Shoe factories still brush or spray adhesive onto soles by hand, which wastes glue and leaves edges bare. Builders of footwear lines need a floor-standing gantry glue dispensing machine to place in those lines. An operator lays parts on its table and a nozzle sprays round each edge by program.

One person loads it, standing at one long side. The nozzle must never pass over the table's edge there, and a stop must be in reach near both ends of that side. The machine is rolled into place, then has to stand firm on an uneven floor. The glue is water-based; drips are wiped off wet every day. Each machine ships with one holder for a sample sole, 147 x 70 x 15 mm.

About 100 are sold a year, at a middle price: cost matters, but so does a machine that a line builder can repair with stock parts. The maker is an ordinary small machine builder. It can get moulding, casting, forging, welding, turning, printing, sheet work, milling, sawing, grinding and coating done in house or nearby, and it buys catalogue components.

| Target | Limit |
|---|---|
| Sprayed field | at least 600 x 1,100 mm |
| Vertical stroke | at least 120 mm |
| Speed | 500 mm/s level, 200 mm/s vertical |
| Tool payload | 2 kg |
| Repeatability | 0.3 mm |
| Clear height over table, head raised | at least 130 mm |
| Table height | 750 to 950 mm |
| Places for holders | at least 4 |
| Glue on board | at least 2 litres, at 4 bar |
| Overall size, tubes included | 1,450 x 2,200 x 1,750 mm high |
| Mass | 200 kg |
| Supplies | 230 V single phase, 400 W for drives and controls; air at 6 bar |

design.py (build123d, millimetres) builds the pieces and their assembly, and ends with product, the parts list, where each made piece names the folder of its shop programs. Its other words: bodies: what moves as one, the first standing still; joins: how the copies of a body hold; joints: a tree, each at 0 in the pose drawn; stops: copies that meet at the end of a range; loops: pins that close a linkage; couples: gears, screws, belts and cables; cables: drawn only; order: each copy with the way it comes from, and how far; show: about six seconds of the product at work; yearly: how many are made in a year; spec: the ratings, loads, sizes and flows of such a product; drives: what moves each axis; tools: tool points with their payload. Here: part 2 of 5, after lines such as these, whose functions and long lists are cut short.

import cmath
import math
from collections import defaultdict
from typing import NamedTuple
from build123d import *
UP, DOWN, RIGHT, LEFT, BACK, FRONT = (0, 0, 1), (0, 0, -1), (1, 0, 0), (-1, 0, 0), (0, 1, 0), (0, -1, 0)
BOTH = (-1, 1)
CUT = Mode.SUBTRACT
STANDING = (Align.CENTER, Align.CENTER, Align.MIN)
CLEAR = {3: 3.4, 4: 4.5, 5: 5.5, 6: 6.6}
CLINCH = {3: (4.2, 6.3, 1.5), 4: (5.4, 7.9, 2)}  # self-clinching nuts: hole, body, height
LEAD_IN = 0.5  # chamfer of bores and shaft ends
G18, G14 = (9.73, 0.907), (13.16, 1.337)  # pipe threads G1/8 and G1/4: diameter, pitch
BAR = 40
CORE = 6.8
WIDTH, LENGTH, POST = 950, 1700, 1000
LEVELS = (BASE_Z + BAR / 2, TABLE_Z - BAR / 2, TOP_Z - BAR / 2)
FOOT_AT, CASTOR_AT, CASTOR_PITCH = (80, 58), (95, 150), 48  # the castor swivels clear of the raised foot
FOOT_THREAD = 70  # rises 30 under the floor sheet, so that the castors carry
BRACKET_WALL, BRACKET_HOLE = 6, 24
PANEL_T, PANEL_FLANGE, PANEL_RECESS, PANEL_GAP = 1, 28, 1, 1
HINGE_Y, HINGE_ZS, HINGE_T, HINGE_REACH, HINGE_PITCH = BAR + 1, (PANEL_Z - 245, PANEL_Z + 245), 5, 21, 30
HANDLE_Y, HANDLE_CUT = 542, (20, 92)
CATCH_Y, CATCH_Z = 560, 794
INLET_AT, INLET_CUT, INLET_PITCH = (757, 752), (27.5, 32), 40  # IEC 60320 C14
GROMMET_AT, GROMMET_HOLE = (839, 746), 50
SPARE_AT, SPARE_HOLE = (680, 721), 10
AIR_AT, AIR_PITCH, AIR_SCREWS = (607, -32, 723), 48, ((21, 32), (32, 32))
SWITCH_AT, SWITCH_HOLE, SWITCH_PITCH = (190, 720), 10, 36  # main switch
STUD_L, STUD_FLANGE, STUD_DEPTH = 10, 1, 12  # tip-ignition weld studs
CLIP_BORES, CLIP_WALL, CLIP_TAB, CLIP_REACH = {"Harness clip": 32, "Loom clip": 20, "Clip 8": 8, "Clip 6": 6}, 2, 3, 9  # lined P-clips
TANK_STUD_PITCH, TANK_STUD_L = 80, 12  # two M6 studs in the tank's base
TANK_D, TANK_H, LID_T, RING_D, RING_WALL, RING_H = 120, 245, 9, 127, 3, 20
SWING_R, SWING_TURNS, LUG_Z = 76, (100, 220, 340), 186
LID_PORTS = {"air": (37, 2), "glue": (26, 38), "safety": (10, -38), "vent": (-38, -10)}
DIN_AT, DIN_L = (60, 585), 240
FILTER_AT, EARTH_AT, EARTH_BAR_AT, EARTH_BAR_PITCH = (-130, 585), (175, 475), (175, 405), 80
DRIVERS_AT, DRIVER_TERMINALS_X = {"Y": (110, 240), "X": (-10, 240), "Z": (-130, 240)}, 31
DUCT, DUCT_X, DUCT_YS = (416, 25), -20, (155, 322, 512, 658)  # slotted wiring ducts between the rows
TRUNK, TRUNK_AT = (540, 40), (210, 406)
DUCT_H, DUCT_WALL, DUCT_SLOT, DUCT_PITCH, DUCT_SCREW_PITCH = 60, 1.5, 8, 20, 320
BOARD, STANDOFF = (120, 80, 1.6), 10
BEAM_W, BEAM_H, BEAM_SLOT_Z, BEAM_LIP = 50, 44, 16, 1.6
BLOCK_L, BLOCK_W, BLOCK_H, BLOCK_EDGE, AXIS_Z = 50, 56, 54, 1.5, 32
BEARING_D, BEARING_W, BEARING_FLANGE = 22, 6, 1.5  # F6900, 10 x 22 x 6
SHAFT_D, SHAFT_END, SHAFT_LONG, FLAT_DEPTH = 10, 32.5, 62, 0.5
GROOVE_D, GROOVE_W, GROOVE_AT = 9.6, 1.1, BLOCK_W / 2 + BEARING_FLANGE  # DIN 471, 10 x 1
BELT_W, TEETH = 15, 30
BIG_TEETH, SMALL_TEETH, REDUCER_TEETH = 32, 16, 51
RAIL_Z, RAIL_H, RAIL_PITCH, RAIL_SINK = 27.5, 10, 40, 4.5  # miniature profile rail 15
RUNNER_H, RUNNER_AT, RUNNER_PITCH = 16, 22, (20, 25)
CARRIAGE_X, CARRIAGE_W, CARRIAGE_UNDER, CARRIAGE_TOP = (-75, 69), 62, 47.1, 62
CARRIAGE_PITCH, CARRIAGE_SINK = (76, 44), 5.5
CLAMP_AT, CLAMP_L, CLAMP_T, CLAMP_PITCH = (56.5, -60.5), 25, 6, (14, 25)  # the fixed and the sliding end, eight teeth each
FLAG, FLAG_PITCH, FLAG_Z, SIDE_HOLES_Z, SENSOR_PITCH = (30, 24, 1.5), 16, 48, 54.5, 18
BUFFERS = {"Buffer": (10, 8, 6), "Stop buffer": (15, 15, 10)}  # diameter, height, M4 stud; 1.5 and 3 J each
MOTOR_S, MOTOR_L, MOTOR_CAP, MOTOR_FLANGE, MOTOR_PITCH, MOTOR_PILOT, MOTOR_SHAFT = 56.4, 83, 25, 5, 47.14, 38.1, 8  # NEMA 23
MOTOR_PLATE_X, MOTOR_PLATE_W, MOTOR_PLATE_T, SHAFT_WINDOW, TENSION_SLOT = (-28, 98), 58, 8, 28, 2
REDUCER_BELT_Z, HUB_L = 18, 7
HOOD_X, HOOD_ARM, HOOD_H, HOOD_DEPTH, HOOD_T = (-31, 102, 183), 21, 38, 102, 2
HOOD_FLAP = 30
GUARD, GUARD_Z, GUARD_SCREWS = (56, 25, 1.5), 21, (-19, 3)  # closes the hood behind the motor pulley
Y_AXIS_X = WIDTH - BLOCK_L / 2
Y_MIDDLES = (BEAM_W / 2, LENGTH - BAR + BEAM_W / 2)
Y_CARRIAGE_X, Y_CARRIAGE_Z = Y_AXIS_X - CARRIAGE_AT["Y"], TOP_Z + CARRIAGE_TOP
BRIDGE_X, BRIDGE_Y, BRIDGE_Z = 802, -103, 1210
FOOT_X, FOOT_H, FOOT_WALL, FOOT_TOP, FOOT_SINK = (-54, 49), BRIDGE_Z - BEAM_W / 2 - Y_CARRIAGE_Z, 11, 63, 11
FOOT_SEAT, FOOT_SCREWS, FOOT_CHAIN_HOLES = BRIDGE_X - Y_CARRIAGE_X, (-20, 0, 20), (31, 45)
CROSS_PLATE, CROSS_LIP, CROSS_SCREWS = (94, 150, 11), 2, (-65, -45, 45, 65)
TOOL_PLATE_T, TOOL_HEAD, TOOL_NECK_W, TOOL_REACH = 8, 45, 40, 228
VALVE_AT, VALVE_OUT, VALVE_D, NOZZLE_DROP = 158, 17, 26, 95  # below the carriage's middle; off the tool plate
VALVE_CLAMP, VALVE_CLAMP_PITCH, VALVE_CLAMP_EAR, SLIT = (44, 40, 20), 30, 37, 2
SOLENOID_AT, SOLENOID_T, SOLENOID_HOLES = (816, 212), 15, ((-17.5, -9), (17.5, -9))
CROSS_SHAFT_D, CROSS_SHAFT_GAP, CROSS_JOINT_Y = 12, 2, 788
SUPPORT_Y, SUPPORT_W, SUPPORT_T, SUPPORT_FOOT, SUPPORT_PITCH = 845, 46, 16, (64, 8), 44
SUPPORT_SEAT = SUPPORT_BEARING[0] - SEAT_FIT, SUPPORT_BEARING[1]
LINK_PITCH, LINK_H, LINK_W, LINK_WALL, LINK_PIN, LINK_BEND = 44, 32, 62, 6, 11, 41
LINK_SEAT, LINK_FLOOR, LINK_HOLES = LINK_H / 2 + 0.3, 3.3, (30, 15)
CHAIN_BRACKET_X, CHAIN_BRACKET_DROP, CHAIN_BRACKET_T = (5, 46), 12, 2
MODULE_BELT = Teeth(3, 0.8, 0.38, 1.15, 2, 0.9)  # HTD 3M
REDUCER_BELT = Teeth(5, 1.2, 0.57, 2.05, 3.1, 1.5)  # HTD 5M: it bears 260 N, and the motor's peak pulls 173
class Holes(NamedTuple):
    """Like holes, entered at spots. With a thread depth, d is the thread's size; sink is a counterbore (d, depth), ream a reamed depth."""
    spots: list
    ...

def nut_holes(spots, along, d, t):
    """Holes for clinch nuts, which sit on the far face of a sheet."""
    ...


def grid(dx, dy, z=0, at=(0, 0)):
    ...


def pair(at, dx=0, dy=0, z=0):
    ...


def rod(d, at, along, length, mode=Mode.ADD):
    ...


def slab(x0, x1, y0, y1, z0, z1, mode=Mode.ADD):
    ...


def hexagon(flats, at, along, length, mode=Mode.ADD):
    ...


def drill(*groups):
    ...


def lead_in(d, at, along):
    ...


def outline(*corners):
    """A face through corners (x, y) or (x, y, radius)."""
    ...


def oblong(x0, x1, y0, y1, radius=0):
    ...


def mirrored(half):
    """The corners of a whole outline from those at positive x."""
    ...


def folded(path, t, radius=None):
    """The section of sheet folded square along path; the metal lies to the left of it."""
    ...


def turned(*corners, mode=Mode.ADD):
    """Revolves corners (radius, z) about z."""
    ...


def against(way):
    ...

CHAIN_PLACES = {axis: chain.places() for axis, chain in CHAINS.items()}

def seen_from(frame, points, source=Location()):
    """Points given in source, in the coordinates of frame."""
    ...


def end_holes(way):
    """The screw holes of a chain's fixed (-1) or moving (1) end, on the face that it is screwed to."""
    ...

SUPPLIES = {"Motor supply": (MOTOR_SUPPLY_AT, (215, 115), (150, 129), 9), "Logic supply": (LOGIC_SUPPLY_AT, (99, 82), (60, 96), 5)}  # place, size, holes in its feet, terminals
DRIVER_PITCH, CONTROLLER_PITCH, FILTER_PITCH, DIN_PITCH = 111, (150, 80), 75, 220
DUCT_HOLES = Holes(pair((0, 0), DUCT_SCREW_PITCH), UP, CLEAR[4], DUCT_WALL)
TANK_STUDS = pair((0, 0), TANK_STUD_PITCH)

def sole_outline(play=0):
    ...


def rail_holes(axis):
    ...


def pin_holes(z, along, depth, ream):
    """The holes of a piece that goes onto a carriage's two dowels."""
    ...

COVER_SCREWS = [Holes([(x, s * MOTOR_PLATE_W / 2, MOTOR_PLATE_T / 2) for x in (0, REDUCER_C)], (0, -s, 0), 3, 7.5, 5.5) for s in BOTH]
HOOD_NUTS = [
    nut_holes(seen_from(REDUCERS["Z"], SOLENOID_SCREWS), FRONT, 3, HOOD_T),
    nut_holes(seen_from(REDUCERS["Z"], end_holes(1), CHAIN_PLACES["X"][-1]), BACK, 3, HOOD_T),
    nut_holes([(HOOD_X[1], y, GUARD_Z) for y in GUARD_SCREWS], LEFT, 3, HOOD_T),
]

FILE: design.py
def make_hood():
    (x0, x1, x2), side, relief, back = HOOD_X, MOTOR_PLATE_W / 2 + HOOD_T, 2 * HOOD_T + 1, HOOD_H - HOOD_DEPTH
    with BuildPart() as hood:
        extrude(Plane.YZ.offset(x0) * folded([(side, back), (side, HOOD_H), (-side, HOOD_H), (-side, 0)], HOOD_T), amount=x2 - relief - x0)
        slab(x0, x0 + relief, -side, side, back, HOOD_H, CUT)
        slab(x1 - relief - HOOD_T, x2, -side, side - HOOD_ARM, back, HOOD_H, CUT)
        flap = HOOD_H - HOOD_FLAP
        for path, y1 in (([(0, HOOD_H), (x0, HOOD_H), (x0, flap)], side - relief), ([(x1, flap), (x1, HOOD_H), (0, HOOD_H)], side - HOOD_ARM - HOOD_T)):
            extrude(Plane.XZ.offset(-y1) * folded(path, HOOD_T), amount=y1 + side - relief)
        extrude(Plane.XY.offset(back) * folded([(x2, side - HOOD_ARM), (x2, side), (x1, side)], HOOD_T), amount=HOOD_DEPTH - relief)
        drill(Holes([(x, -side, z) for x, _, z in COVER_SCREWS[0].spots], BACK, CLEAR[3], 2 * side), *HOOD_NUTS)
    return hood.part


def make_hood_guard():
    w, h, t = GUARD
    with BuildPart() as guard:
        extrude(oblong(-w / 2, w / 2, -h / 2, h / 2, 2), amount=t)
        drill(Holes([(x, 0, 0) for x in GUARD_SCREWS], UP, CLEAR[3], t))
    return guard.part


# Bridge and head

FOOT_HOLES = [
    Holes(grid(*CARRIAGE_PITCH, FOOT_H), DOWN, CLEAR[5], FOOT_H, sink=(9.5, FOOT_SINK)),
    Holes([(FOOT_SEAT + FOOT_WALL, y, BRIDGE_Z - Y_CARRIAGE_Z) for y in FOOT_SCREWS], LEFT, CLEAR[5], FOOT_WALL),
    Holes([(x, -CARRIAGE_W / 2, FOOT_H / 2 - 4) for x in FOOT_CHAIN_HOLES], BACK, 3, 9, 6),
]
FOOT_PINS = pin_holes(0, UP, 8, 7)
FEET = [Pos(Y_CARRIAGE_X, y, Y_CARRIAGE_Z) for y in Y_MIDDLES]


def make_bridge_foot():
    with BuildPart() as foot:
        slab(*FOOT_X, -CARRIAGE_W / 2, CARRIAGE_W / 2, 0, FOOT_H)
        slab(FOOT_SEAT, FOOT_SEAT + FOOT_WALL, -CARRIAGE_W / 2, CARRIAGE_W / 2, FOOT_H, FOOT_TOP)
        drill(*FOOT_HOLES, FOOT_PINS)
    return foot.part


CHAIN_BRACKET_SCREWS = seen_from(CHAIN_PLACES["Y"][-1], FOOT_HOLES[2].spots, FEET[0])
CHAIN_BRACKET_NUTS = [nut_holes(end_holes(1), DOWN, 3, CHAIN_BRACKET_T)]


def make_chain_bracket():
    wall, roof = CHAIN_BRACKET_SCREWS[0][1], -LINK_SEAT - CHAIN_BRACKET_T
    with BuildPart() as bracket:
        section = folded([(wall, CHAIN_BRACKET_DROP), (wall, roof), (LINK_W / 2, roof)], CHAIN_BRACKET_T)
        extrude(Plane.YZ.offset(CHAIN_BRACKET_X[0]) * section, amount=CHAIN_BRACKET_X[1] - CHAIN_BRACKET_X[0])
        drill(Holes(CHAIN_BRACKET_SCREWS, BACK, CLEAR[3], CHAIN_BRACKET_T), *CHAIN_BRACKET_NUTS)
    return bracket.part


CROSS_T, CROSS_GROOVE = CROSS_PLATE[2], BEAM_W + 0.2
CROSS_HOLES = [Holes(grid(*CARRIAGE_PITCH, CROSS_T + CROSS_LIP), DOWN, CLEAR[5], CROSS_T + CROSS_LIP, sink=(9.5, 6)), Holes([(0, y, CROSS_T) for y in CROSS_SCREWS], DOWN, CLEAR[5], CROSS_T)]
CROSS_PINS = pin_holes(CROSS_T, DOWN, CROSS_T, CROSS_T)


def cross_plate_outline():
    return oblong(-CROSS_PLATE[0] / 2, CROSS_PLATE[0] / 2, -CROSS_PLATE[1] / 2, CROSS_PLATE[1] / 2, 6)


def make_cross_plate():
    with BuildPart() as plate:
        extrude(cross_plate_outline(), amount=CROSS_T + CROSS_LIP)
        slab(-CROSS_GROOVE / 2, CROSS_GROOVE / 2, -CROSS_PLATE[1], CROSS_PLATE[1], CROSS_T, CROSS_T + CROSS_LIP, CUT)  # squares the Z module
        drill(*CROSS_HOLES, CROSS_PINS)
    return plate.part


TOOL_HOLES = [Holes(grid(*CARRIAGE_PITCH, TOOL_PLATE_T), DOWN, CLEAR[5], TOOL_PLATE_T), pin_holes(TOOL_PLATE_T, DOWN, TOOL_PLATE_T, TOOL_PLATE_T)]
TOOL_CLAMP_HOLES = [Holes(pair((x, 0), dy=VALVE_CLAMP_PITCH, z=TOOL_PLATE_T), DOWN, CLEAR[4], TOOL_PLATE_T) for x in (VALVE_AT, TOOL_REACH - 20)]  # the lower pair is for a shorter valve


def tool_plate_outline():
    side = [(CARRIAGE_W / 2, -TOOL_HEAD, 3), (CARRIAGE_W / 2, TOOL_HEAD, 3), (TOOL_NECK_W / 2, TOOL_HEAD + 11, 10), (TOOL_NECK_W / 2, TOOL_REACH, 3)]
    return outline(*[(x, y, r) for y, x, r in mirrored(side)])


def make_tool_plate():
    with BuildPart() as plate:
        extrude(tool_plate_outline(), amount=TOOL_PLATE_T)
        drill(*TOOL_HOLES, *TOOL_CLAMP_HOLES)
    return plate.part


CLAMP_NOSE, CLAMP_SIDE, CLAMP_EAR_X = VALVE_OUT - VALVE_CLAMP[0], VALVE_CLAMP[1] / 2, VALVE_OUT - VALVE_CLAMP_EAR
VALVE_BORE = VALVE_D + 0.05
VALVE_CLAMP_HOLES = [
    Holes(pair((VALVE_OUT, 0), dy=VALVE_CLAMP_PITCH), LEFT, 4, 13, 9.5),
    Holes([(CLAMP_EAR_X, -CLAMP_SIDE, 0)], BACK, CLEAR[4], CLAMP_SIDE, sink=(8, 10)),
    Holes([(CLAMP_EAR_X, CLAMP_SIDE, 0)], FRONT, 4, CLAMP_SIDE, CLAMP_SIDE),
]


def valve_clamp_outline():
    return Plane.XY.offset(-VALVE_CLAMP[2] / 2) * oblong(CLAMP_NOSE, VALVE_OUT, -CLAMP_SIDE, CLAMP_SIDE, 2)


def make_valve_clamp():
    h = VALVE_CLAMP[2]
    with BuildPart() as clamp:
        extrude(valve_clamp_outline(), amount=h)
        rod(VALVE_BORE, (0, 0, h / 2), DOWN, h, CUT)
        lead_in(VALVE_BORE, (0, 0, h / 2), DOWN)
        drill(*VALVE_CLAMP_HOLES)
        slab(CLAMP_NOSE, 0, -SLIT / 2, SLIT / 2, -h / 2, h / 2, CUT)
    return clamp.part


SUPPORT_HOLES = [Holes(pair((WIDTH - BAR / 2 - Y_AXIS_X, 0), dy=SUPPORT_PITCH, z=SUPPORT_FOOT[1]), DOWN, CLEAR[5], SUPPORT_FOOT[1])]
SUPPORT_BORE = Holes([(0, -SUPPORT_T / 2, AXIS_Z)], BACK, 22, SUPPORT_T, sink=SUPPORT_SEAT)


def make_shaft_support():
    with BuildPart() as support:
        slab(-SUPPORT_W / 2, SUPPORT_W / 2, -SUPPORT_FOOT[0] / 2, SUPPORT_FOOT[0] / 2, 0, SUPPORT_FOOT[1])
        slab(-SUPPORT_W / 2, SUPPORT_W / 2, -SUPPORT_T / 2, SUPPORT_T / 2, 0, BLOCK_H)
        drill(SUPPORT_BORE, *SUPPORT_HOLES)
        lead_in(SUPPORT_SEAT[0], SUPPORT_BORE.spots[0], BACK)
    return support.part


# Standard fasteners

KEYS = {3: 2.5, 4: 3, 5: 4, 6: 5, 8: 6}


def make_cap_screw(d, length):
    head = {3: 5.5, 4: 7, 5: 8.5}[d] / 2
    with BuildPart() as screw:
        turned((0, -length), (0.38 * d, -length), (d / 2, 0.12 * d - length), (d / 2, 0), (head, 0), (head, 0.9 * d), (0.9 * head, d), (0, d))
        hexagon(KEYS[d], (0, 0, d), DOWN, 0.55 * d, CUT)
    return screw.part


def make_button_screw(d, length):
    head, high = {3: 5.7, 4: 7.6, 5: 9.5, 6: 10.5, 8: 14}[d] / 2, 0.55 * d
    with BuildPart() as screw:
        turned((0, -length), (0.38 * d, -length), (d / 2, 0.12 * d - length), (d / 2, 0), (head, 0), (head, 0.15 * high), (0.8 * head, 0.7 * high, 0.4 * d), (0.42 * d, high), (0, high))
        hexagon({3: 2, 4: 2.5, 5: 3, 6: 4, 8: 5}[d], (0, 0, high), DOWN, 0.6 * high, CUT)
    return screw.part


def make_countersunk_screw(d, length):
    with BuildPart() as screw:
        turned((0, -length), (d / 2, -length), (d / 2, -0.62 * d), (1.12 * d, 0), (0, 0))
        hexagon({3: 2, 5: 3}[d], (0, 0, 0), DOWN, 0.36 * d, CUT)
    return screw.part


def make_set_screw(d, length):
    with BuildPart() as screw:
        turned((0, -length), (0.38 * d, -length), (d / 2, 0.12 * d - length), (d / 2, 0), (0, 0))
        hexagon(d / 2, (0, 0, 0), DOWN, 0.39 * length, CUT)
    return screw.part


def make_nut(d):
    flats, high = {3: (5.5, 2.4), 4: (7, 3.2), 5: (8, 4.7), 12: (18, 10.8), 16: (19, 3)}[d]
    with BuildPart() as nut:
        hexagon(flats, (0, 0, 0), UP, high)
        rod(d, (0, 0, 0), UP, high, CUT)
    return nut.part


def make_clinch_nut(d):
    hole, body, high = CLINCH[d]
    with BuildPart() as nut:
        turned((d / 2, -0.9), (hole / 2, -0.9), (hole / 2, 0), (body / 2, 0), (body / 2, high), (d / 2, high))
    return nut.part


def make_weld_stud(d, flange):
    with BuildPart() as stud:
        turned((0, 0), (flange / 2, 0), (flange / 2, STUD_FLANGE), (d / 2, STUD_FLANGE), (d / 2, STUD_L - 0.12 * d), (0.38 * d, STUD_L), (0, STUD_L))
    return stud.part


def make_dowel(d, length):
    with BuildPart() as pin:
        rod(d, (0, 0, 0), UP, length)
        chamfer(pin.edges().filter_by(GeomType.CIRCLE), 0.1 * d)
    return pin.part


def make_wing_nut():
    with BuildPart() as nut:
        turned((0, 0), (6, 0), (4.8, 7.8), (0, 7.8))
        for s in BOTH:
            extrude(Plane.XZ * outline(*[(s * x, z) for x, z in ((4, 2.8), (5.5, 2.8), (11.5, 7.2), (15, 13.8), (10.2, 15.6), (4, 7.8))]), amount=1.2, both=True)
        rod(6, (0, 0, 0), UP, 7.8, CUT)
    return nut.part


BALL_NUT_T, BALL_NUT_RIB = 6.4, 1.2


def make_ball_nut(d):
    """A T-slot nut for slot 8; its sprung ball presses on the slot's floor and keeps it in place without a screw."""
    with BuildPart() as nut:
        extrude(Plane.YZ.offset(-8) * outline(*mirrored([(4.35, -BALL_NUT_T), (6.75, -4), (6.75, 0), (3.9, 0), (3.9, BALL_NUT_RIB)])), amount=22)
        with Locations((11.5, 0, -5.95)):
            Sphere(1.75)
        rod(d, (0, 0, -BALL_NUT_T), UP, BALL_NUT_T + BALL_NUT_RIB, CUT)
    return nut.part


HAMMERS = {8: (19, 7.8, 5, 2.5, 2.2), 6: (10, 5.8, 3.1, 1, 1.3)}  # by slot: length, width, thickness, bevel, neck


def make_hammer_nut(slot, d):
    length, w, t, bevel, neck = HAMMERS[slot]
    with BuildPart() as nut:
        extrude(Plane.YZ * outline(*mirrored([(length / 2 - bevel, -t), (length / 2, bevel - t), (length / 2, 0)])), amount=w / 2, both=True)
        for half, high, mode in ((length / 2, -t, Mode.INTERSECT), (w / 2, neck, Mode.ADD)):
            extrude(outline((-w / 2, -half, 0.45 * w), (w / 2, -half), (w / 2, half, 0.45 * w), (-w / 2, half)), amount=high, mode=mode)
        rod(d, (0, 0, -t), UP, t + neck, CUT)
    return nut.part


def make_circlip():
    with BuildPart() as clip:
        with BuildSketch():
            with Locations((-0.3, 0)):
                Circle(6.3)
            with Locations((6.5, -2.2), (6.5, 2.2)):
                Circle(1.7)
                Circle(0.75, mode=CUT)
            Circle(GROOVE_D / 2, mode=CUT)
            with Locations((6, 0)):
                Rectangle(6, 1, mode=CUT)
        extrude(amount=1)
    return clip.part


def make_standoff():
    with BuildPart() as post:
        hexagon(5.5, (0, 0, 0), UP, STANDOFF)
        rod(3, (0, 0, 0), DOWN, 6)
        rod(3, (0, 0, STANDOFF), DOWN, 6, CUT)
    return post.part


def make_ring(bore, outside, high):
    with BuildPart() as ring:
        turned((bore / 2, 0), (outside / 2, 0), (outside / 2, high), (bore / 2, high))
    return ring.part


def make_disc(d, high, z=0):
    with BuildPart() as disc:
        rod(d, (0, 0, z), UP, high)
    return disc.part


# Frame fittings

def make_corner_bracket():
    with BuildPart() as bracket:
        extrude(Plane.XZ * outline((0, 0), (BAR, 0), (BAR, BRACKET_WALL), (BRACKET_WALL, BAR), (0, BAR)), amount=17.5, both=True)
        slab(BRACKET_WALL, BAR, -14, 14, BRACKET_WALL, BAR, CUT)
        drill(Holes([(BRACKET_HOLE, 0, 0)], UP, CLEAR[6], BRACKET_WALL), Holes([(0, 0, BRACKET_HOLE)], RIGHT, CLEAR[6], BRACKET_WALL))
    return bracket.part


def make_end_cap():
    with BuildPart() as cap:
        extrude(oblong(-BAR / 2, BAR / 2, -BAR / 2, BAR / 2, 3), amount=4)
        rod(CORE + 0.09, (0, 0, 0), DOWN, 10)
    return cap.part


def make_foot_pad():
    with BuildPart() as pad:
        turned((0, 0), (40, 0, 2), (40, 11, 1), (0, 11))
    return pad.part


def make_foot_stem():
    with BuildPart() as stem:
        turned((0, 11), (38, 11), (38, 17, 2), (13, 29), (0, 29))
        hexagon(17, (0, 0, 29), UP, 10)
        rod(12, (0, 0, 39), UP, FOOT_THREAD)
    return stem.part


CASTOR_AXLE = (23, -45)


def make_castor_fork():
    x, z = CASTOR_AXLE
    with BuildPart() as fork:
        extrude(oblong(-30, 30, -30, 30, 5), amount=-2)
        drill(Holes(grid(CASTOR_PITCH, CASTOR_PITCH), DOWN, 6.2, 2))
        rod(40, (0, 0, -2), DOWN, 10)
        extrude(Plane.XZ * outline((-14, -11), (x - 4, z - 8, 6), (x + 10, z - 8, 6), (14, -11)), amount=14.5, both=True)
        slab(-30, 50, -12.5, 12.5, -70, -13, CUT)
        rod(6, (x, -17, z), BACK, 34)
    return fork.part


def make_castor_wheel():
    with BuildPart() as wheel:
        turned(*[(r, z, *edge) for z, r, *edge in mirrored([(12.3, 3.05), (12.3, 7), (6, 8), (6, 19), (10, 20), (10, 25, 2.5)])])
    return wheel.part


def hinge_leaf(way, knuckles):
    """The pin lies along y, HINGE_T above the seat."""
    with BuildPart() as leaf:
        extrude(oblong(*sorted((way * 5.3, way * 31)), -25, 25, 2), amount=HINGE_T)
        for y0, y1 in knuckles:
            rod(9.8, (0, y0, HINGE_T), BACK, y1 - y0)
            slab(way * 2, way * 8, y0, y1, 0.5, HINGE_T)
        rod(5 if way < 0 else 5.1, (0, -24, HINGE_T), BACK, 48, Mode.ADD if way < 0 else CUT)
        with Locations(*pair((way * HINGE_REACH, 0), dy=HINGE_PITCH, z=HINGE_T)):
            CounterSinkHole(CLEAR[5] / 2, 5.6, HINGE_T, 90)
    return leaf.part


def make_hinge_frame_leaf():
    return hinge_leaf(-1, ((-25, -12), (12, 25)))


def make_hinge_door_leaf():
    return hinge_leaf(1, ((-11.9, 11.9),))


def make_door_handle():
    w, h = HANDLE_CUT[0] / 2, HANDLE_CUT[1] / 2
    with BuildPart() as handle:
        extrude(oblong(-w - 3, w + 3, -h - 4, h + 4, 3), amount=-4)
        extrude(oblong(0.1 - w, w - 0.1, 0.1 - h, h - 0.1, 1), amount=14)
        for s in BOTH:
            extrude(Plane.XZ * outline((s * (w - 1), PANEL_T), (s * (w + 0.5), PANEL_T), (s * (w - 1), 9)), amount=6, both=True)
        extrude(Plane.XY.offset(-4) * oblong(2 - w, w - 2, 4 - h, h - 4, 3), amount=16, mode=CUT)
    return handle.part


def make_door_catch():
    rise = LEVELS[1] - CATCH_Z
    with BuildPart() as catch:
        slab(-4, 0, -20, 20, -9, rise + 10)
        slab(0, BAR - PANEL_T - 1.2, -15, 15, -7, 7)
        drill(Holes(pair((0, 0), dy=22, z=rise), LEFT, CLEAR[5], 4))
    return catch.part


def make_door_strike():
    with BuildPart() as strike:
        extrude(oblong(-20, 20, -8, 8, 2), amount=1.2)
    return strike.part


def make_grommet():
    r = GROMMET_HOLE / 2
    with BuildPart() as grommet:
        turned((20, -5, 2), (31, -5, 3), (31, 0), (r, 0), (r, PANEL_T), (r + 2.5, PANEL_T), (r - 1, 5), (20, 5))
    return grommet.part


def make_clip(name):
    """A lined P-clip; its tab seats on z = 0 and its loop hangs below."""
    bore = CLIP_BORES[name]
    outside, reach = bore / 2 + CLIP_WALL, bore / 2 + CLIP_REACH
    with BuildPart() as clip:
        rod(2 * outside, (0, -7.5, -outside), BACK, 15)
        slab(0, reach + 6, -7.5, 7.5, -CLIP_TAB, 0)
        rod(bore, (0, -7.5, -outside), BACK, 15, CUT)
        drill(Holes([(reach, 0, 0)], DOWN, CLEAR[5], CLIP_TAB))
    return clip.part


def make_hole_plug():
    r = SPARE_HOLE / 2
    with BuildPart() as plug:
        turned((0, -2), (r + 1.5, -2, 1), (r + 1.5, 0), (r, 0), (r, PANEL_T), (r + 0.5, PANEL_T), (r - 0.5, 5), (0, 5))
    return plug.part


# Drive parts

def make_bearing_outer():
    with BuildPart() as ring:
        turned((6.95, BEARING_FLANGE - BEARING_W), (BEARING_D / 2, BEARING_FLANGE - BEARING_W), (BEARING_D / 2, 0), (12.5, 0), (12.5, BEARING_FLANGE), (9.5, BEARING_FLANGE), (9.5, 1), (6.95, 1))
    return ring.part


def make_bearing_inner():
    with BuildPart() as ring:
        turned((SHAFT_D / 2, BEARING_FLANGE - BEARING_W), (6.9, BEARING_FLANGE - BEARING_W), (6.9, BEARING_FLANGE), (SHAFT_D / 2, BEARING_FLANGE))
    return ring.part


def make_buffer(name):
    d, high, _ = BUFFERS[name]
    with BuildPart() as pad:
        turned((0, 1), (d / 2, 1), (d / 2, high, 1), (0, high))
    return pad.part


def make_buffer_stud(name):
    d, _, length = BUFFERS[name]
    with BuildPart() as stud:
        turned((0, -length), (1.5, -length), (2, 0.5 - length), (2, 0), (d / 2, 0), (d / 2, 1), (0, 1))
    return stud.part


PULLEY_FACE, PULLEY_FLANGE = BELT_W / 2 + 0.65, 1.2
HUB_Z = PULLEY_FACE + PULLEY_FLANGE + HUB_L / 2
PULLEYS = {  # belt, teeth, bore, hub's diameter, set screws (turn, z)
    "Module pulley": (MODULE_BELT, TEETH, SHAFT_D, 0, ((0, -4), (0, 4))),
    "Big pulley": (REDUCER_BELT, BIG_TEETH, SHAFT_D, 22, ((0, HUB_Z), (90, HUB_Z))),
    "Motor pulley": (REDUCER_BELT, SMALL_TEETH, MOTOR_SHAFT, 0, ((0, 3), (90, 3))),
}


def make_pulley(name):
    """The belt's middle lies on z = 0, and a groove on y."""
    belt, teeth, bore, hub, screws = PULLEYS[name]
    r, mouth, floor = belt.radius(teeth) - belt.land, belt.root / 2 + 0.05, belt.tip / 2 + 0.15
    rim, root = math.sqrt(r * r - mouth * mouth), r - belt.height - 0.15
    groove = [Vector(x, y) for x, y in ((-mouth, rim), (-floor, root), (floor, root), (mouth, rim))]
    with BuildPart() as wheel:
        extrude(Plane.XY.offset(-PULLEY_FACE) * Face(Wire.make_polygon([p.rotate(Axis.Z, -360 * k / teeth) for k in range(teeth) for p in groove])), amount=2 * PULLEY_FACE, dir=UP)
        rod(2 * r + 4, [(0, 0, PULLEY_FACE), (0, 0, -PULLEY_FACE - PULLEY_FLANGE)], UP, PULLEY_FLANGE)
        if hub:
            rod(hub, (0, 0, PULLEY_FACE + PULLEY_FLANGE), UP, HUB_L)
        rod(bore, (0, 0, -20), UP, 40, CUT)
        for turn, z in screws:
            rod(4, (0, 0, z), Vector(1, 0).rotate(Axis.Z, turn), r + 1, CUT)
    return wheel.part


def make_belt(belt, teeth1, teeth2, distance):
    """A loop round pulleys at x = 0 and x = distance, with a tooth where it meets the first."""
    r1, r2 = belt.radius(teeth1), belt.radius(teeth2)
    lean = math.asin((r1 - r2) / distance)
    run, wrap1, wrap2 = distance * math.cos(lean), r1 * (math.pi / 2 + lean), r2 * (math.pi / 2 - lean)
    half = wrap1 + run + wrap2
    count = round(2 * half / belt.pitch)

    def point(s, out):
        s, side = (s, 1) if s <= half else (2 * half - s, -1)
        if s <= wrap1:
            return -(r1 + out) * math.cos(s / r1), side * (r1 + out) * math.sin(s / r1)
        if s <= wrap1 + run:
            return (r1 + out) * math.sin(lean) + (s - wrap1) * math.cos(lean), side * ((r1 + out) * math.cos(lean) - (s - wrap1) * math.sin(lean))
        return distance + (r2 + out) * math.cos((half - s) / r2), side * (r2 + out) * math.sin((half - s) / r2)

    first = wrap1 if teeth1 == teeth2 else 0
    tooth = mirrored([(-belt.root / 2, -belt.land), (-belt.tip / 2, -belt.land - belt.height)])
    inside = [point((first + k * 2 * half / count + ds) % (2 * half), out) for k in range(count) for ds, out in tooth]
    a, b, c, d = (point(s, belt.back) for s in (wrap1, wrap1 + run, 2 * half - wrap1 - run, 2 * half - wrap1))
    back = Wire([Edge.make_line(a, b), Edge.make_three_point_arc(b, point(half, belt.back), c), Edge.make_line(c, d), Edge.make_three_point_arc(d, point(0, belt.back), a)])
    return Solid.extrude(Pos(0, 0, -BELT_W / 2) * Face(back, [Wire.make_polygon(inside)]), (0, 0, BELT_W))


BELT_LAND_Z = AXIS_Z + MODULE_BELT.radius(TEETH) - MODULE_BELT.land
CLAMP_LAND = CARRIAGE_UNDER - BELT_LAND_Z


def make_belt_clamp():
    """Its two lands seat metal on metal, so that the belt is held by its teeth and the screws stay tight."""
    with BuildPart() as clamp:
        slab(-CLAMP_L / 2, CLAMP_L / 2, -16, 16, -CLAMP_T, CLAMP_LAND)
        Box(CLAMP_L, BELT_W + 1, CLAMP_LAND, align=STANDING, mode=CUT)
        with GridLocations(MODULE_BELT.pitch, 1, CLAMP_L // MODULE_BELT.pitch, 1):
            Box(MODULE_BELT.root + 0.1, BELT_W + 1, 2 * MODULE_BELT.height + 0.2, mode=CUT)
        rod(3, grid(*CLAMP_PITCH, CLAMP_LAND), DOWN, CLAMP_T + CLAMP_LAND, CUT)
    return clamp.part

def rail_section(play=0):
    w, waist = 7.5 + play, 6.3 + play
    return Plane.YZ * outline(*mirrored([(w, -play), (w, 4.5), (waist, 5.8), (waist, 6.8), (w, 8), (w, RAIL_H + play)]))


def make_rail(axis):
    with BuildPart() as rail:
        extrude(rail_section(), amount=rail_holes(axis)[-1] + 10, both=True)
        drill(Holes([(x, 0, RAIL_H) for x in rail_holes(axis)], DOWN, 3.5, RAIL_H, sink=(6, RAIL_SINK)))
    return rail.part


def make_runner():
    with BuildPart() as runner:
        slab(-13.35, 13.35, -16, 16, 4, RUNNER_H)
        slab(-21, 21, -15.5, 15.5, 4, RUNNER_H - 0.6)
        extrude(rail_section(0.04), amount=22, both=True, mode=CUT)
        rod(3, grid(*RUNNER_PITCH, RUNNER_H), DOWN, 4, CUT)
    return runner.part


def motor_length(z0, z1, inset=0):
    """A length of the motor's body, with its corners cut back for the screws."""
    side, notch = MOTOR_S / 2 - inset, MOTOR_PITCH / 2 - 4.8
    corners = [(side, -notch, 1), (side, notch, 1), (notch, notch, 4.8), (notch, side, 1), (-notch, side, 1), (-notch, notch, 4.8)]
    extrude(Plane.XY.offset(z0) * outline(*corners, *[(-x, -y, r) for x, y, r in corners]), amount=z1 - z0)


def make_motor():
    with BuildPart() as motor:
        extrude(oblong(-MOTOR_S / 2, MOTOR_S / 2, -MOTOR_S / 2, MOTOR_S / 2, 3), amount=-MOTOR_FLANGE)
        rod(MOTOR_PILOT, (0, 0, 0), UP, 1.6)
        motor_length(-10, -MOTOR_FLANGE)
        motor_length(13 - MOTOR_L, -10, 0.3)
        motor_length(-MOTOR_L, 13 - MOTOR_L)
        motor_length(-MOTOR_L - 0.8, -MOTOR_L, 1)
        motor_length(-MOTOR_L - MOTOR_CAP, -MOTOR_L - 0.8)
        rod(MOTOR_SHAFT + 0.06, (0, 0, 1.6), DOWN, 21.6, CUT)
        drill(Holes(grid(MOTOR_PITCH, MOTOR_PITCH), DOWN, 5.1, MOTOR_FLANGE))
    return motor.part


MOTOR_PLUG_AT = (MOTOR_S / 2 + 9, 0, -MOTOR_L - 3)


def make_motor_plug():
    with BuildPart() as plug:
        slab(MOTOR_S / 2, MOTOR_PLUG_AT[0], -17, 17, -MOTOR_L - 21, -MOTOR_L + 13)
        chamfer(plug.edges().group_by(Axis.X)[-1], 1.5)
    return plug.part


def make_motor_shaft():
    with BuildPart() as shaft:
        rod(MOTOR_SHAFT, (0, 0, -19.9), UP, 40.9)
        chamfer(shaft.edges().group_by(Axis.Z)[-1], LEAD_IN)
        slab(MOTOR_SHAFT / 2 - FLAT_DEPTH, MOTOR_SHAFT, -4, 4, 4, 21, CUT)
    return shaft.part


def make_coupling(d, length, bore):
    """A slit sleeve from a shaft of that bore to the cross shaft, with its two screws."""
    with BuildPart() as sleeve:
        turned((bore / 2, -length / 2), (d / 2, -length / 2, 1), (d / 2, length / 2, 1), (CROSS_SHAFT_D / 2, length / 2), (CROSS_SHAFT_D / 2, 0), (bore / 2, -0.5))
        slab(0, d, -0.6, 0.6, -length, length, CUT)
        seats = [(0.37 * d, -4, s * length / 4) for s in BOTH]
        rod(6, seats, FRONT, d, CUT)
        rod(5.5, seats, FRONT, 3)
        rod(3, seats, BACK, 8)
    return sleeve.part


def make_sensor():
    """A fork light barrier; it seats on z = 0, and its fork opens toward y."""
    with BuildPart() as sensor:
        slab(-13.5, 13.5, -6, 6, 0, 3)
        slab(-5, 5, 4, 27, 0, 13.5)
        slab(-6, 6, 17, 28, 4.3, 9.3, CUT)
        drill(Holes(pair((0, 0), SENSOR_PITCH), UP, CLEAR[3], 3))
    return sensor.part


def link_cheeks(outer, inner, top=LINK_H / 2):
    """The side plates of a chain link: outer ones with eyes round x = 0, inner ones with pins round x = LINK_PITCH."""
    r, side, half = LINK_H / 2, LINK_W / 2, LINK_WALL / 2
    for s in BOTH:
        for x, y0, y1, wanted in ((0, side - half + 0.1, side, outer), (LINK_PITCH, side - LINK_WALL, side - half - 0.1, inner)):
            if wanted:
                slab(x, LINK_PITCH / 2, s * y0, s * y1, -r, top)
                rod(LINK_H, (x, s * y0, 0), (0, s, 0), y1 - y0)
        if outer:
            rod(LINK_PIN + 0.2, (0, s * side, 0), (0, -s, 0), half, CUT)
        if inner:
            rod(LINK_PIN, (LINK_PITCH, s * (side - LINK_WALL), 0), (0, s, 0), LINK_WALL - 0.5)


def make_chain_link():
    r, side = LINK_H / 2, LINK_W / 2
    with BuildPart() as link:
        for s in BOTH:
            extrude(Plane.XZ.offset(-s * side) * outline((6, -r), (LINK_PITCH - 6, -r), (LINK_PITCH - 13, r), (13, r)), amount=s * LINK_WALL)
        rod(LINK_H + 0.6, [(0, -side, 0), (LINK_PITCH, -side, 0)], BACK, LINK_W, CUT)
        for z in (-r, r - 3):
            slab(15, LINK_PITCH - 15, -side, side, z, z + 3)
        link_cheeks(True, True)
        for s in BOTH:
            rod(3, (LINK_PITCH / 2, s * side, 0), (0, -s, 0), 1, CUT)
    return link.part


def make_chain_end(way):
    """The fixed (-1) or moving (1) end of a chain, with its pin at the origin and two bars that grip the cables."""
    side, top = LINK_W / 2, 9
    with BuildPart() as end:
        slab(way * (LINK_H / 2 + 1), way * LINK_PITCH, -side, side, -LINK_SEAT, top)
        slab(0, way * LINK_PITCH, LINK_WALL - side, side - LINK_WALL, LINK_FLOOR - LINK_SEAT, LINK_H, CUT)
        for z0, z1 in ((-LINK_SEAT, -4.5), (4.5, top)):
            slab(way * (LINK_PITCH - 7), way * LINK_PITCH, -side, side, z0, z1)
        drill(Holes(end_holes(way), UP, CLEAR[3], LINK_FLOOR))
        with Locations((0 if way > 0 else -LINK_PITCH, 0)):
            link_cheeks(way > 0, way < 0, top)
    return end.part


# Air and glue

AIR_PORTS, BOWL_H, DOME_H = ((-20, 0, 0), (AIR_PITCH + 20, 0, 0)), 52, 19
GAUGE_D, TANK_GAUGE_D = 41, 30


def make_air_unit():
    """Filter-regulator at the origin, lubricator beside it, and their wall bracket."""
    wall = PANEL_RECESS - AIR_AT[1]
    with BuildPart() as unit:
        for x in (0, AIR_PITCH):
            extrude(Plane.XY.offset(-17) * oblong(x - 20, x + 20, -18, 18, 7), amount=32)
        slab(19, AIR_PITCH - 19, -13, wall, -12, 12)
        slab(10, 43, wall - 2, wall, -12, 38)
        turned((0, 15), (15, 15), (15, 28), (13.5, 30), (13.5, 56, 2), (0, 56))
        with PolarLocations(14, 12), Locations((0, 0, 46)):
            Box(2, 2, 22, mode=CUT)
        drill(Holes([(x, wall, z) for x, z in AIR_SCREWS], FRONT, CLEAR[5], 2))
        rod(6, AIR_PORTS[0], RIGHT, AIR_PITCH + 40, CUT)
        rod(G14[0], AIR_PORTS[0], RIGHT, 9, CUT)
        rod(G14[0], AIR_PORTS[1], LEFT, 9, CUT)
        rod(12, (0, -18, -3), FRONT, 4)
    return unit.part


def make_air_bowl():
    with BuildPart() as bowl:
        turned((3, -BOWL_H), (15.5, -BOWL_H, 9), (15.5, 0), (13.5, 0), (13.5, 2 - BOWL_H, 7), (3, 2 - BOWL_H))
    return bowl.part


def make_air_drain():
    with BuildPart() as drain:
        turned((0, -15), (2, -15), (2, -8), (6, -8), (6, 0), (3, 0), (3, 2), (0, 2))
    return drain.part


def make_bowl_plug():
    with BuildPart() as plug:
        turned((0, -9), (7, -9, 1.5), (7, 0), (3, 0), (3, 2), (0, 2))
    return plug.part


def make_filter_element():
    """The sintered element, with its baffle and the drain's stem."""
    with BuildPart() as element:
        turned((0, 0), (9, 0), (9, -20), (12, -23), (12, -25), (2, -25), (2, 3 - BOWL_H), (0, 3 - BOWL_H))
    return element.part


def make_sight_dome():
    with BuildPart() as dome:
        turned((0, 0), (10, 0), (9, DOME_H, 3), (0, DOME_H))
    return dome.part


def make_gauge(d):
    r = d / 2
    with BuildPart() as gauge:
        turned((0, 0), (r, 0, 2), (r, 18), (r - 2, 18), (r - 2, 14), (0, 14))
        with PolarLocations(r - 5, 11, -45, 297), Locations((0, 0, 15)):
            Box(4, 0.8, 2)
        rod(4, (0, 0, 14), UP, 3)
        with Locations(Pos(-2, -2, 16.5) * Rot(0, 0, 45)):
            Box(r - 0.5, 1.2, 1)
    return gauge.part


def make_gauge_dial(d):
    with BuildPart() as dial:
        rod(d - 4, (0, 0, 14), UP, 1.5)
        add(make_gauge(d), mode=CUT)
    return dial.part


ELBOWS = {"Small elbow": (G18[0], 6, 6, 13, 14, 21), "Large elbow": (G14[0], 7, 8, 16, 15.5, 23.5)}  # thread, its length, tube, flats, height, reach


def make_elbow(name):
    thread, length, tube, flats, high, reach = ELBOWS[name]
    with BuildPart() as elbow:
        rod(thread, (0, 0, 0), DOWN, length)
        hexagon(flats, (0, 0, 0), UP, 5)
        rod(tube + 5, (0, 0, 5), UP, high - 5)
        rod(tube + 6.5, (-tube / 2 - 3.5, 0, high), RIGHT, reach + tube / 2 + 3.5)
        rod(0.7 * tube, (0, 0, -length), UP, length + high, CUT)
        rod(0.7 * tube + 0.2, (-0.4 * tube, 0, high), RIGHT, reach, CUT)
        rod(tube, (reach, 0, high), LEFT, 15, CUT)
    return elbow.part


def make_throttle_elbow():
    """A small elbow with a needle, set by a knob and held by a lock nut."""
    with BuildPart() as throttle:
        add(make_elbow("Small elbow"))
        hexagon(7, (0, 0, 19), UP, 5)
        turned((0, 24), (2, 24), (2, 27), (4.5, 27), (4.5, 32, 1), (0, 32))
    return throttle.part


def make_air_cock():
    """A large elbow with a quarter-turn valve, drawn open; shut, it lets the tank's side blow off."""
    high = ELBOWS["Large elbow"][4]
    with BuildPart() as cock:
        add(make_elbow("Large elbow"))
        rod(10, (0, 5, high), BACK, 6)  # stem and knob
        extrude(Plane.XZ.offset(-11) * oblong(-10, 10, high - 2.5, high + 2.5, 2), amount=-8)
    return cock.part


def make_straight_fitting(tube):
    with BuildPart() as fitting:
        rod(G14[0], (0, 0, 0), DOWN, 7)
        hexagon(16, (0, 0, 0), UP, 5.5)
        rod(tube + 5.8, (0, 0, 5.5), UP, 13)
        rod(0.7 * tube, (0, 0, -7), UP, 26, CUT)
        rod(tube, (0, 0, 18.5), DOWN, 15, CUT)
    return fitting.part


def make_tube_y(inlet, outlet):
    """The inlet lies at z = 0, the two outlets at z = 38."""
    with BuildPart() as fork:
        rod(inlet + 5, (0, 0, 0), UP, 19)
        extrude(Plane.XY.offset(16) * oblong(-outlet - 4.5, outlet + 4.5, -outlet / 2 - 2.5, outlet / 2 + 2.5, outlet / 2 + 2.5), amount=22)
        rod(inlet, (0, 0, 0), UP, 15, CUT)
        rod(4, (0, 0, 0), UP, 21, CUT)
        slab(-outlet, outlet, -2, 2, 19, 24, CUT)
        rod(outlet, pair((0, 0), outlet + 4, z=38), DOWN, 15, CUT)
    return fork.part


def make_air_coupler():
    with BuildPart() as plug:
        turned((4, 0), (7, 0), (7, 18), (5.5, 18), (5.5, 24), (6.5, 25), (6.5, 28), (5, 30), (5, 38), (3, 38), (3, 14), (4, 14))
    return plug.part


def make_tank():
    r = TANK_D / 2
    lug = outline((r - 1, LUG_Z - 13), (SWING_R + 11, LUG_Z - 13, 9), (SWING_R + 11, LUG_Z + 13, 9), (r - 1, LUG_Z + 13))
    with BuildPart() as tank:
        turned((0, 0), (r, 0, 4), (r, TANK_H - 6), (r + 4, TANK_H - 6), (r + 4, TANK_H), (r + 2, TANK_H), (r + 2, TANK_H - 2.4), (r - 2, TANK_H - 2.4), (r - 2, TANK_H), (r - 3, TANK_H), (r - 3, TANK_H - 6), (r - 2, TANK_H - 7), (r - 2, 3, 2), (0, 3))
        for turn in SWING_TURNS:
            for s in BOTH:
                extrude(Rot(0, 0, turn) * (Plane.XZ.offset(s * 4.1) * lug), amount=s * 4)
            with Locations(Rot(0, 0, turn) * Pos(SWING_R, 0, LUG_Z) * Rot(90, 0, 0)):
                Cylinder(4, 23)
        rod(6, TANK_STUDS, DOWN, TANK_STUD_L)
    return tank.part


def make_tank_seal():
    with BuildPart() as seal:
        Torus(TANK_D / 2, 1.5)
    return seal.part


def make_tank_lid():
    with BuildPart() as lid:
        with BuildSketch():
            Circle(TANK_D / 2 + 6)
            with PolarLocations(SWING_R - 4, 3, SWING_TURNS[0]):
                RectangleRounded(28, 26, 6)
                with Locations((10, 0)):
                    SlotOverall(20.4, 8.4, mode=CUT)
        extrude(amount=LID_T)
        rod(G14[0], [(*p, 0) for p in LID_PORTS.values()], UP, LID_T, CUT)
        rod(15, (*LID_PORTS["glue"], 0), DOWN, 4)
        rod(8, (*LID_PORTS["glue"], 0), DOWN, TANK_H - 10)  # dip tube
        rod(6, (*LID_PORTS["glue"], 0), DOWN, TANK_H, CUT)
    return lid.part


def make_swing_bolt():
    top = TANK_H + LID_T - LUG_Z
    with BuildPart() as bolt:
        rod(18, (0, -4.05, 0), BACK, 8.1)
        rod(8, (0, 0, 6), UP, top + 7)
        rod(8.1, (0, -5, 0), BACK, 10, CUT)
    return bolt.part


def make_eye_nut():
    with BuildPart() as nut:
        turned((0, 0), (9, 0), (8, 11), (0, 11))
        with Locations(Pos(0, 0, 26) * Rot(90, 0, 0)):
            Torus(17, 3.8)
        rod(8, (0, 0, 0), UP, 20, CUT)
    return nut.part


def make_ball_valve(rise):
    """A G1/4 ball valve on a nipple; its ball lies rise above the seat."""
    with BuildPart() as valve:
        rod(G14[0], (0, 0, -7), UP, rise)
        hexagon(17, (0, 0, 0), UP, 5)
        turned((0, rise - 12), (10, rise - 12, 4), (10, rise + 8, 3), (8.5, rise + 9), (8.5, rise + 18), (0, rise + 18))
        rod(8, (0, 0, rise), FRONT, 14)
        rod(5, (0, 0, rise), FRONT, 17)
        rod(6, (0, 0, -7), UP, rise + 25, CUT)
        rod(G14[0], (0, 0, rise + 18), DOWN, 9, CUT)
    return valve.part


def make_hose_tail():
    with BuildPart() as tail:
        rod(G14[0], (0, 0, 0), DOWN, 7)
        hexagon(14, (0, 0, 0), UP, 3)
        turned((0, 3), (3.5, 3), (3.5, 7), (4.3, 7), (3.5, 12), (4.3, 12), (3.3, 17), (0, 17))
        rod(5, (0, 0, -7), UP, 24, CUT)
    return tail.part


def make_valve_lever(length):
    with BuildPart() as lever:
        extrude(Plane.XZ.offset(14) * oblong(-length, 6, -4.5, 4.5, 4), amount=3)
        rod(5, (0, 0, 0), FRONT, 17, CUT)
    return lever.part


def make_safety_valve():
    with BuildPart() as valve:
        rod(G14[0], (0, 0, 0), DOWN, 7)
        turned((0, 0), (8, 0), (8, 14), (6.5, 16), (6.5, 24, 2), (0, 24))
        rod(5, (0, 0, -7), UP, 14, CUT)
    return valve.part


REGULATOR_Z, REGULATOR_PORT = 37, -17
REGULATOR_PLUG_AT = (0, -19, REGULATOR_Z)
TANK_GAUGE_Y = 54  # on a stem from the regulator's far port


def make_tank_regulator():
    with BuildPart() as regulator:
        rod(G14[0], (0, 0, -7), UP, 30)
        hexagon(17, (0, 0, 0), UP, 5)
        extrude(Plane.YZ.offset(REGULATOR_PORT) * oblong(-17, 17, REGULATOR_Z - 17, REGULATOR_Z + 17, 7), amount=38)
        rod(28, (21, 0, REGULATOR_Z), RIGHT, 12)
        rod(25, (33, 0, REGULATOR_Z), RIGHT, 26)
        rod(15, (0, -17, REGULATOR_Z), FRONT, 2)
        rod(G18[0], REGULATOR_PLUG_AT, BACK, 8, CUT)
        rod(8, (0, 17, REGULATOR_Z), BACK, TANK_GAUGE_Y - 17)
        rod(3, (0, 0, REGULATOR_Z), BACK, TANK_GAUGE_Y, CUT)
        rod(6, (0, 0, -7), UP, REGULATOR_Z + 10, CUT)
        rod(5, (REGULATOR_PORT, 0, REGULATOR_Z), RIGHT, -REGULATOR_PORT, CUT)
        rod(G14[0], (REGULATOR_PORT, 0, REGULATOR_Z), RIGHT, 9, CUT)
    return regulator.part


def make_regulator_plug():
    with BuildPart() as plug:
        rod(G18[0], (0, 0, 1), DOWN, 7)
        hexagon(5, (0, 0, 1), DOWN, 4, CUT)
    return plug.part


VALVE_PORTS = {"glue": ((0, -VALVE_D / 2 + 1, -33), FRONT), "spray air": ((0, VALVE_D / 2 - 1, -33), BACK), "needle air": ((-VALVE_D / 2 + 1, 0, 21), LEFT)}


def make_spray_valve():
    with BuildPart() as valve:
        turned((0, -50), (7, -50), (7, -42), (VALVE_D / 2, -42, 1), (VALVE_D / 2, 32, 1), (6, 32), (6, 38), (9, 38), (9, 58, 1), (0, 58))
        rod(3, (0, 0, -50), UP, 19, CUT)
        rod(6, (0, 0, -50), UP, 6, CUT)
        for at, out in VALVE_PORTS.values():
            rod(16, at, out, 2, CUT)
            rod(G18[0], at, against(out), 7, CUT)
        rod(2.5, VALVE_PORTS["glue"][0], BACK, VALVE_D / 2 - 1, CUT)
        rod(1.6, (0, 5.4, -50), UP, 17, CUT)
    return valve.part


def make_air_cap():
    with BuildPart() as cap:
        turned((3.5, -73), (8, -73, 1.5), (8, -59), (7, -58), (8.5, -57), (8.5, -42), (7, -42), (7, -52), (5, -54), (5, -68), (3.5, -68))
    return cap.part


def make_nozzle():
    with BuildPart() as nozzle:
        turned((0.5, -NOZZLE_DROP), (1.5, -NOZZLE_DROP), (3.2, -NOZZLE_DROP + 5), (3.2, -50), (3, -50), (3, -44), (1.5, -44), (1.5, -NOZZLE_DROP + 5))
    return nozzle.part


SOLENOID_PORTS = {"out": ((0, -13.5, SOLENOID_T / 2), FRONT), "in": ((-8, 13.5, SOLENOID_T / 2), BACK)}


def make_solenoid_valve():
    with BuildPart() as valve:
        slab(-22, 22, -13.5, 13.5, 0, SOLENOID_T)
        slab(-27, 34, -11, 11, 0.5, SOLENOID_T - 0.5)
        extrude(Plane.XY.offset(0.5) * oblong(34, 60, -12, 12, 3), amount=SOLENOID_T - 1)
        slab(39, 55, -30, -12, 1.5, SOLENOID_T - 1.5)
        rod(10, (9, 13.5, SOLENOID_T / 2), BACK, 7)  # exhaust silencer
        drill(Holes([(*p, 0) for p in SOLENOID_HOLES], UP, 3.3, SOLENOID_T))
        for at, out in SOLENOID_PORTS.values():
            rod(G18[0], at, against(out), 8, CUT)
            rod(4, at, against(out), 14, CUT)
        rod(5, (-11, 0, SOLENOID_T / 2), RIGHT, 14, CUT)
    return valve.part


def make_sole():
    with BuildPart() as sole:
        extrude(sole_outline(), amount=15, dir=UP)
        fillet(sole.edges().group_by(Axis.Z)[-1], 9)
    return sole.part


# Electrics

INLET_TABS = ((7, 3), (-7, 3), (0, 10))  # live, neutral, earth


def make_mains_inlet():
    w, h = INLET_CUT[0] / 2 - 0.2, INLET_CUT[1] / 2 - 0.2
    with BuildPart() as inlet:
        extrude(outline(*mirrored([(15.5, -18, 3), (27, 0, 5.5), (15.5, 18, 3)])), amount=3)
        extrude(oblong(-w, w, -h, h, 2), amount=-24)
        extrude(Plane.XY.offset(3) * oblong(-12, 12, -3, 13, 2), amount=-17, mode=CUT)
        slab(-11, 11, -14, -6, 3, 3.8)  # fuse drawer
        with Locations(*[(*tab, -28) for tab in INLET_TABS]):
            Box(0.8, 4.8, 8)
        with Locations(*pair((0, 0), INLET_PITCH, z=3)):
            CounterSinkHole(CLEAR[3] / 2, 3.36, 3, 90)
    return inlet.part


def make_inlet_boot():
    w, h = INLET_CUT[0] / 2 - 0.24, INLET_CUT[1] / 2 - 0.24
    with BuildPart() as boot:
        extrude(Plane.XY.offset(-6) * oblong(-w - 1.5, w + 1.5, -h - 1.5, h + 1.5, 3.5), amount=-40)
        extrude(Plane.XY.offset(-6) * oblong(-w, w, -h, h, 2), amount=-38.5, mode=CUT)
        rod(3, [(*tab, -46) for tab in INLET_TABS], UP, 2, CUT)
    return boot.part


def make_earth_bar():
    with BuildPart() as bar:
        slab(-4.5, 4.5, -EARTH_BAR_PITCH / 2 - 5, EARTH_BAR_PITCH / 2 + 5, 0, 3)
        terminal_row(10, 7, (0, 0, 3), (9, 8))
        drill(Holes(pair((0, 0), dy=EARTH_BAR_PITCH), UP, CLEAR[4], 3))
    return bar.part


def make_mains_plug():
    with BuildPart() as plug:
        extrude(Plane.XY.offset(-14) * oblong(-12.04, 12.04, -3.04, 13.04, 2), amount=18)
        extrude(Plane.XY.offset(4) * oblong(-14, 14, -5, 15, 5), amount=22)
        rod(11, (-10, 5, 18), LEFT, 14)
    return plug.part


def make_wall_plug():
    with BuildPart() as plug:
        extrude(oblong(0, 34, -16, 16, 6), amount=20)
        with Locations((43, -7, 6), (43, 7, 6), (43, 0, 15)):
            Box(18, 1.5, 6)
    return plug.part


def terminal_row(count, pitch, at, size=(12, 14)):
    """A row of screw terminals along y, standing at at."""
    with Locations(at):
        Box(size[0], count * pitch, size[1], align=STANDING)
        with Locations((0, 0, size[1])), GridLocations(1, pitch, 1, count):
            Cylinder(0.33 * pitch, 4, mode=CUT)


def make_supply(name):
    _, (length, width), pitch, _ = SUPPLIES[name]
    with BuildPart() as supply:
        slab(-length / 2, length / 2, -width / 2, width / 2, 0, 30)
        slab(length / 2 - 17, length / 2, -width / 2, width / 2, 6, 30, CUT)
        with Locations((-8, 0, 30)), GridLocations(8, 30, length // 12, 2):
            Box(3, 24, 3, mode=CUT)
        with GridLocations(pitch[0], 1, 2, 1):
            Box(14, pitch[1] + 12, 3, align=STANDING)
        drill(Holes(grid(*pitch), UP, CLEAR[4], 3))
    return supply.part


def make_supply_terminals(name):
    _, (length, _), _, count = SUPPLIES[name]
    with BuildPart() as terminals:
        terminal_row(count, 9.5, (length / 2 - 8, 0, 6))
    return terminals.part


def make_driver():
    with BuildPart() as driver:
        slab(-37, 37, -59, 59, 0, 3)
        slab(-37, 25, -50, 50, 3, 34)
        with Locations((-37, 0, 20)), GridLocations(1, 9, 1, 10):
            Box(16, 5, 30, mode=CUT)
        drill(Holes(pair((0, 0), dy=DRIVER_PITCH), UP, CLEAR[4], 3))
    return driver.part


def make_plug_terminals(x):
    with BuildPart() as terminals:
        terminal_row(18, 5.08, (x, 0, 3), (12, 18))
    return terminals.part


def make_controller():
    with BuildPart() as controller:
        slab(-81, 81, -50, 50, 0, 3)
        slab(-57, 57, -50, 50, 3, 32)
        drill(Holes(grid(*CONTROLLER_PITCH), UP, CLEAR[4], 3))
    return controller.part


def make_mains_filter():
    with BuildPart() as case:
        slab(-43, 43, -12, 12, 0, 3)
        extrude(oblong(-31, 31, -26, 26, 4), amount=30)
        drill(Holes(pair((0, 0), FILTER_PITCH), UP, CLEAR[4], 3))
    return case.part


def make_filter_terminal():
    with BuildPart() as terminal:
        terminal_row(1, 12, (0, 0, 0))
    return terminal.part


def make_inline_plug():
    """One hooded half of a mated pair; its cable leaves along z."""
    with BuildPart() as plug:
        extrude(Plane.YZ * outline(*mirrored([(12, 0), (12, 4), (16, 4), (16, 22, 3), (7, 40, 2)])), amount=7.5, both=True)
        rod(9, (0, 0, 40), DOWN, 12, CUT)
    return plug.part


def make_din_rail():
    with BuildPart() as rail:  # EN 60715, 35 x 7.5
        extrude(Plane.YZ * folded([(-17.5, 6.5), (-13.5, 6.5), (-13.5, 0), (13.5, 0), (13.5, 6.5), (17.5, 6.5)], 1, 0.5), amount=DIN_L / 2, both=True)
        drill(Holes(pair((0, 0), DIN_PITCH), UP, CLEAR[4], 1))
    return rail.part


DIN_UNITS = {"Mains terminals": (-93, 19, 3), "Breaker": (-63, 36, 2), "Contactor": (-19, 45, 5), "Terminal blocks": (54, 93, 15)}  # place on the rail, width, poles


def make_din_unit(name):
    _, width, poles = DIN_UNITS[name]
    nose = [(22, 45), (22, 70)] if name in ("Breaker", "Contactor") else [(12, 45), (12, 40)]
    with BuildPart() as unit:
        extrude(Plane.YZ * outline(*mirrored([(17.5, 7.5), (17.5, 6.5), (16.9, 6.5), (18.5, 3), (40, 3), (40, 45), *nose])), amount=width / 2, both=True)
        with Locations((0, 0, 45)), GridLocations(width / poles, 62, poles, 2):
            Cylinder(2.3, 8, mode=CUT)
    return unit.part


def duct(length, width, windows=()):
    """A slotted duct along x. windows: where fingers are snapped out for thick cables, as (x0, x1, side)."""
    side = width / 2
    with BuildPart() as channel:
        slab(-length / 2, length / 2, -side, side, 0, DUCT_H)
        slab(-length / 2, length / 2, DUCT_WALL - side, side - DUCT_WALL, DUCT_WALL, DUCT_H, CUT)
        for s in BOTH:
            slab(-length / 2, length / 2, s * (side - 0.75), s * side, DUCT_H - 3.2, DUCT_H - 1.5, CUT)  # the lid's groove
        with Locations((0, 0, 10)), GridLocations(DUCT_PITCH, 1, round(length / DUCT_PITCH), 1):
            Box(DUCT_SLOT, width, DUCT_H, align=STANDING, mode=CUT)
        for x0, x1, s in windows:
            slab(x0, x1, 0, s * side, 10, DUCT_H, CUT)
        drill(DUCT_HOLES)
    return channel.part


def make_wiring_duct():
    return duct(*DUCT)


def make_driver_duct():
    return duct(*DUCT, [(x + DRIVER_TERMINALS_X - DUCT_X, x + DRIVER_TERMINALS_X - DUCT_X + DUCT_PITCH, -1) for x, _ in DRIVERS_AT.values()])


def make_trunk_duct():
    slots = [DUCT_PITCH * round((y - TRUNK_AT[1]) / DUCT_PITCH) for y in DUCT_YS]
    return duct(*TRUNK, [(x - DUCT_PITCH, x + DUCT_PITCH, 1) for x in slots])


def make_duct_lid(length, width):
    side = width / 2
    with BuildPart() as lid:
        extrude(Plane.YZ * outline(*mirrored([(side, 0), (side, -1.5), (side - 0.7, -1.5), (side - 0.7, -2.2), (side, -3.2), (side + 1, -3.2), (side + 1, 1.2, 0.8)])), amount=length / 2, both=True)
    return lid.part


def make_stop_button():
    with BuildPart() as button:
        turned((0, -12), (11, -12), (11, 0), (14.75, 0), (14.75, 10), (10, 10), (10, 20), (20, 20), (20, 30, 4), (0, 30))
    return button.part


def make_guarded_button():
    """Its cap lies 4 below the rim of its collar, where only a finger reaches it."""
    with BuildPart() as button:
        turned((0, -12), (11, -12), (11, 0), (14.75, 0), (14.75, 14, 1), (11.5, 14), (11.5, 10), (0, 10))
    return button.part


SWITCH_PLATE_T, SWITCH_SEAT, SWITCH_DEPTH, SWITCH_SPINDLE = 5, 2.5, 30, 5
SWITCH_POLES = grid(28, 22, 2 - SWITCH_DEPTH)


def make_main_switch():
    with BuildPart() as body:
        extrude(oblong(-21.5, 21.5, -21.5, 21.5, 3), amount=-SWITCH_DEPTH)
        rod(4, grid(SWITCH_PITCH, SWITCH_PITCH), DOWN, 12, CUT)
        Box(SWITCH_SPINDLE, SWITCH_SPINDLE, 18, align=STANDING)
        rod(5.5, SWITCH_POLES, DOWN, 2, CUT)
    return body.part


def make_main_switch_plate():
    with BuildPart() as plate:
        extrude(oblong(-24, 24, -24, 24, 3), amount=SWITCH_PLATE_T)
        rod(8, (0, 0, 0), UP, SWITCH_PLATE_T, CUT)
        drill(Holes(grid(SWITCH_PITCH, SWITCH_PITCH, SWITCH_PLATE_T), DOWN, CLEAR[4], SWITCH_PLATE_T, sink=(8.2, SWITCH_PLATE_T - SWITCH_SEAT)))
    return plate.part


def make_main_switch_knob():
    with BuildPart() as knob:
        rod(29, (0, 0, SWITCH_PLATE_T + 3), DOWN, 2.5)
        extrude(Plane.XY.offset(SWITCH_PLATE_T + 3) * oblong(-5, 5, -17, 17, 3), amount=17)
        Box(SWITCH_SPINDLE - 0.06, SWITCH_SPINDLE - 0.06, 18 - PANEL_T, align=STANDING, mode=CUT)
    return knob.part


def make_contact_block():
    with BuildPart() as block:
        rod(29, (0, 0, 0), DOWN, 14)
        slab(-10, 10, -19, 19, -44, -14)
        rod(22, (0, 0, 0), DOWN, 13, CUT)
        rod(5.5, grid(10, 26, -44), UP, 2, CUT)
    return block.part


def make_pendant_socket():
    with BuildPart() as socket:
        turned((0, -12), (8, -12), (8, 0), (9.5, 0), (9.5, 2), (8, 2), (8, 8), (6.3, 8), (6.3, -2), (0, -2))
        with PolarLocations(3.8, 8), Locations((0, 0, -5)):
            Cylinder(0.6, 20)
    return socket.part


# Putting it together

PLACES, BODIES, JOINS = defaultdict(list), defaultdict(list, frame=[]), []
JOINTS, COUPLES, LOOPS, STOPS, MOTORS = [], [], [], [], {}


class Slots(NamedTuple):
    """Screws that hold a wall of that grip to hammer nuts, or to ball nuts that are in place; spots lie on the profile's face, whose slot runs along."""
    screw: str
    grip: float
    spots: list
    out: tuple
    along: tuple
    slot: int = 8
    ball: bool = False

    def thread(self):
        return self.screw.split()[-1].split("x")[0]
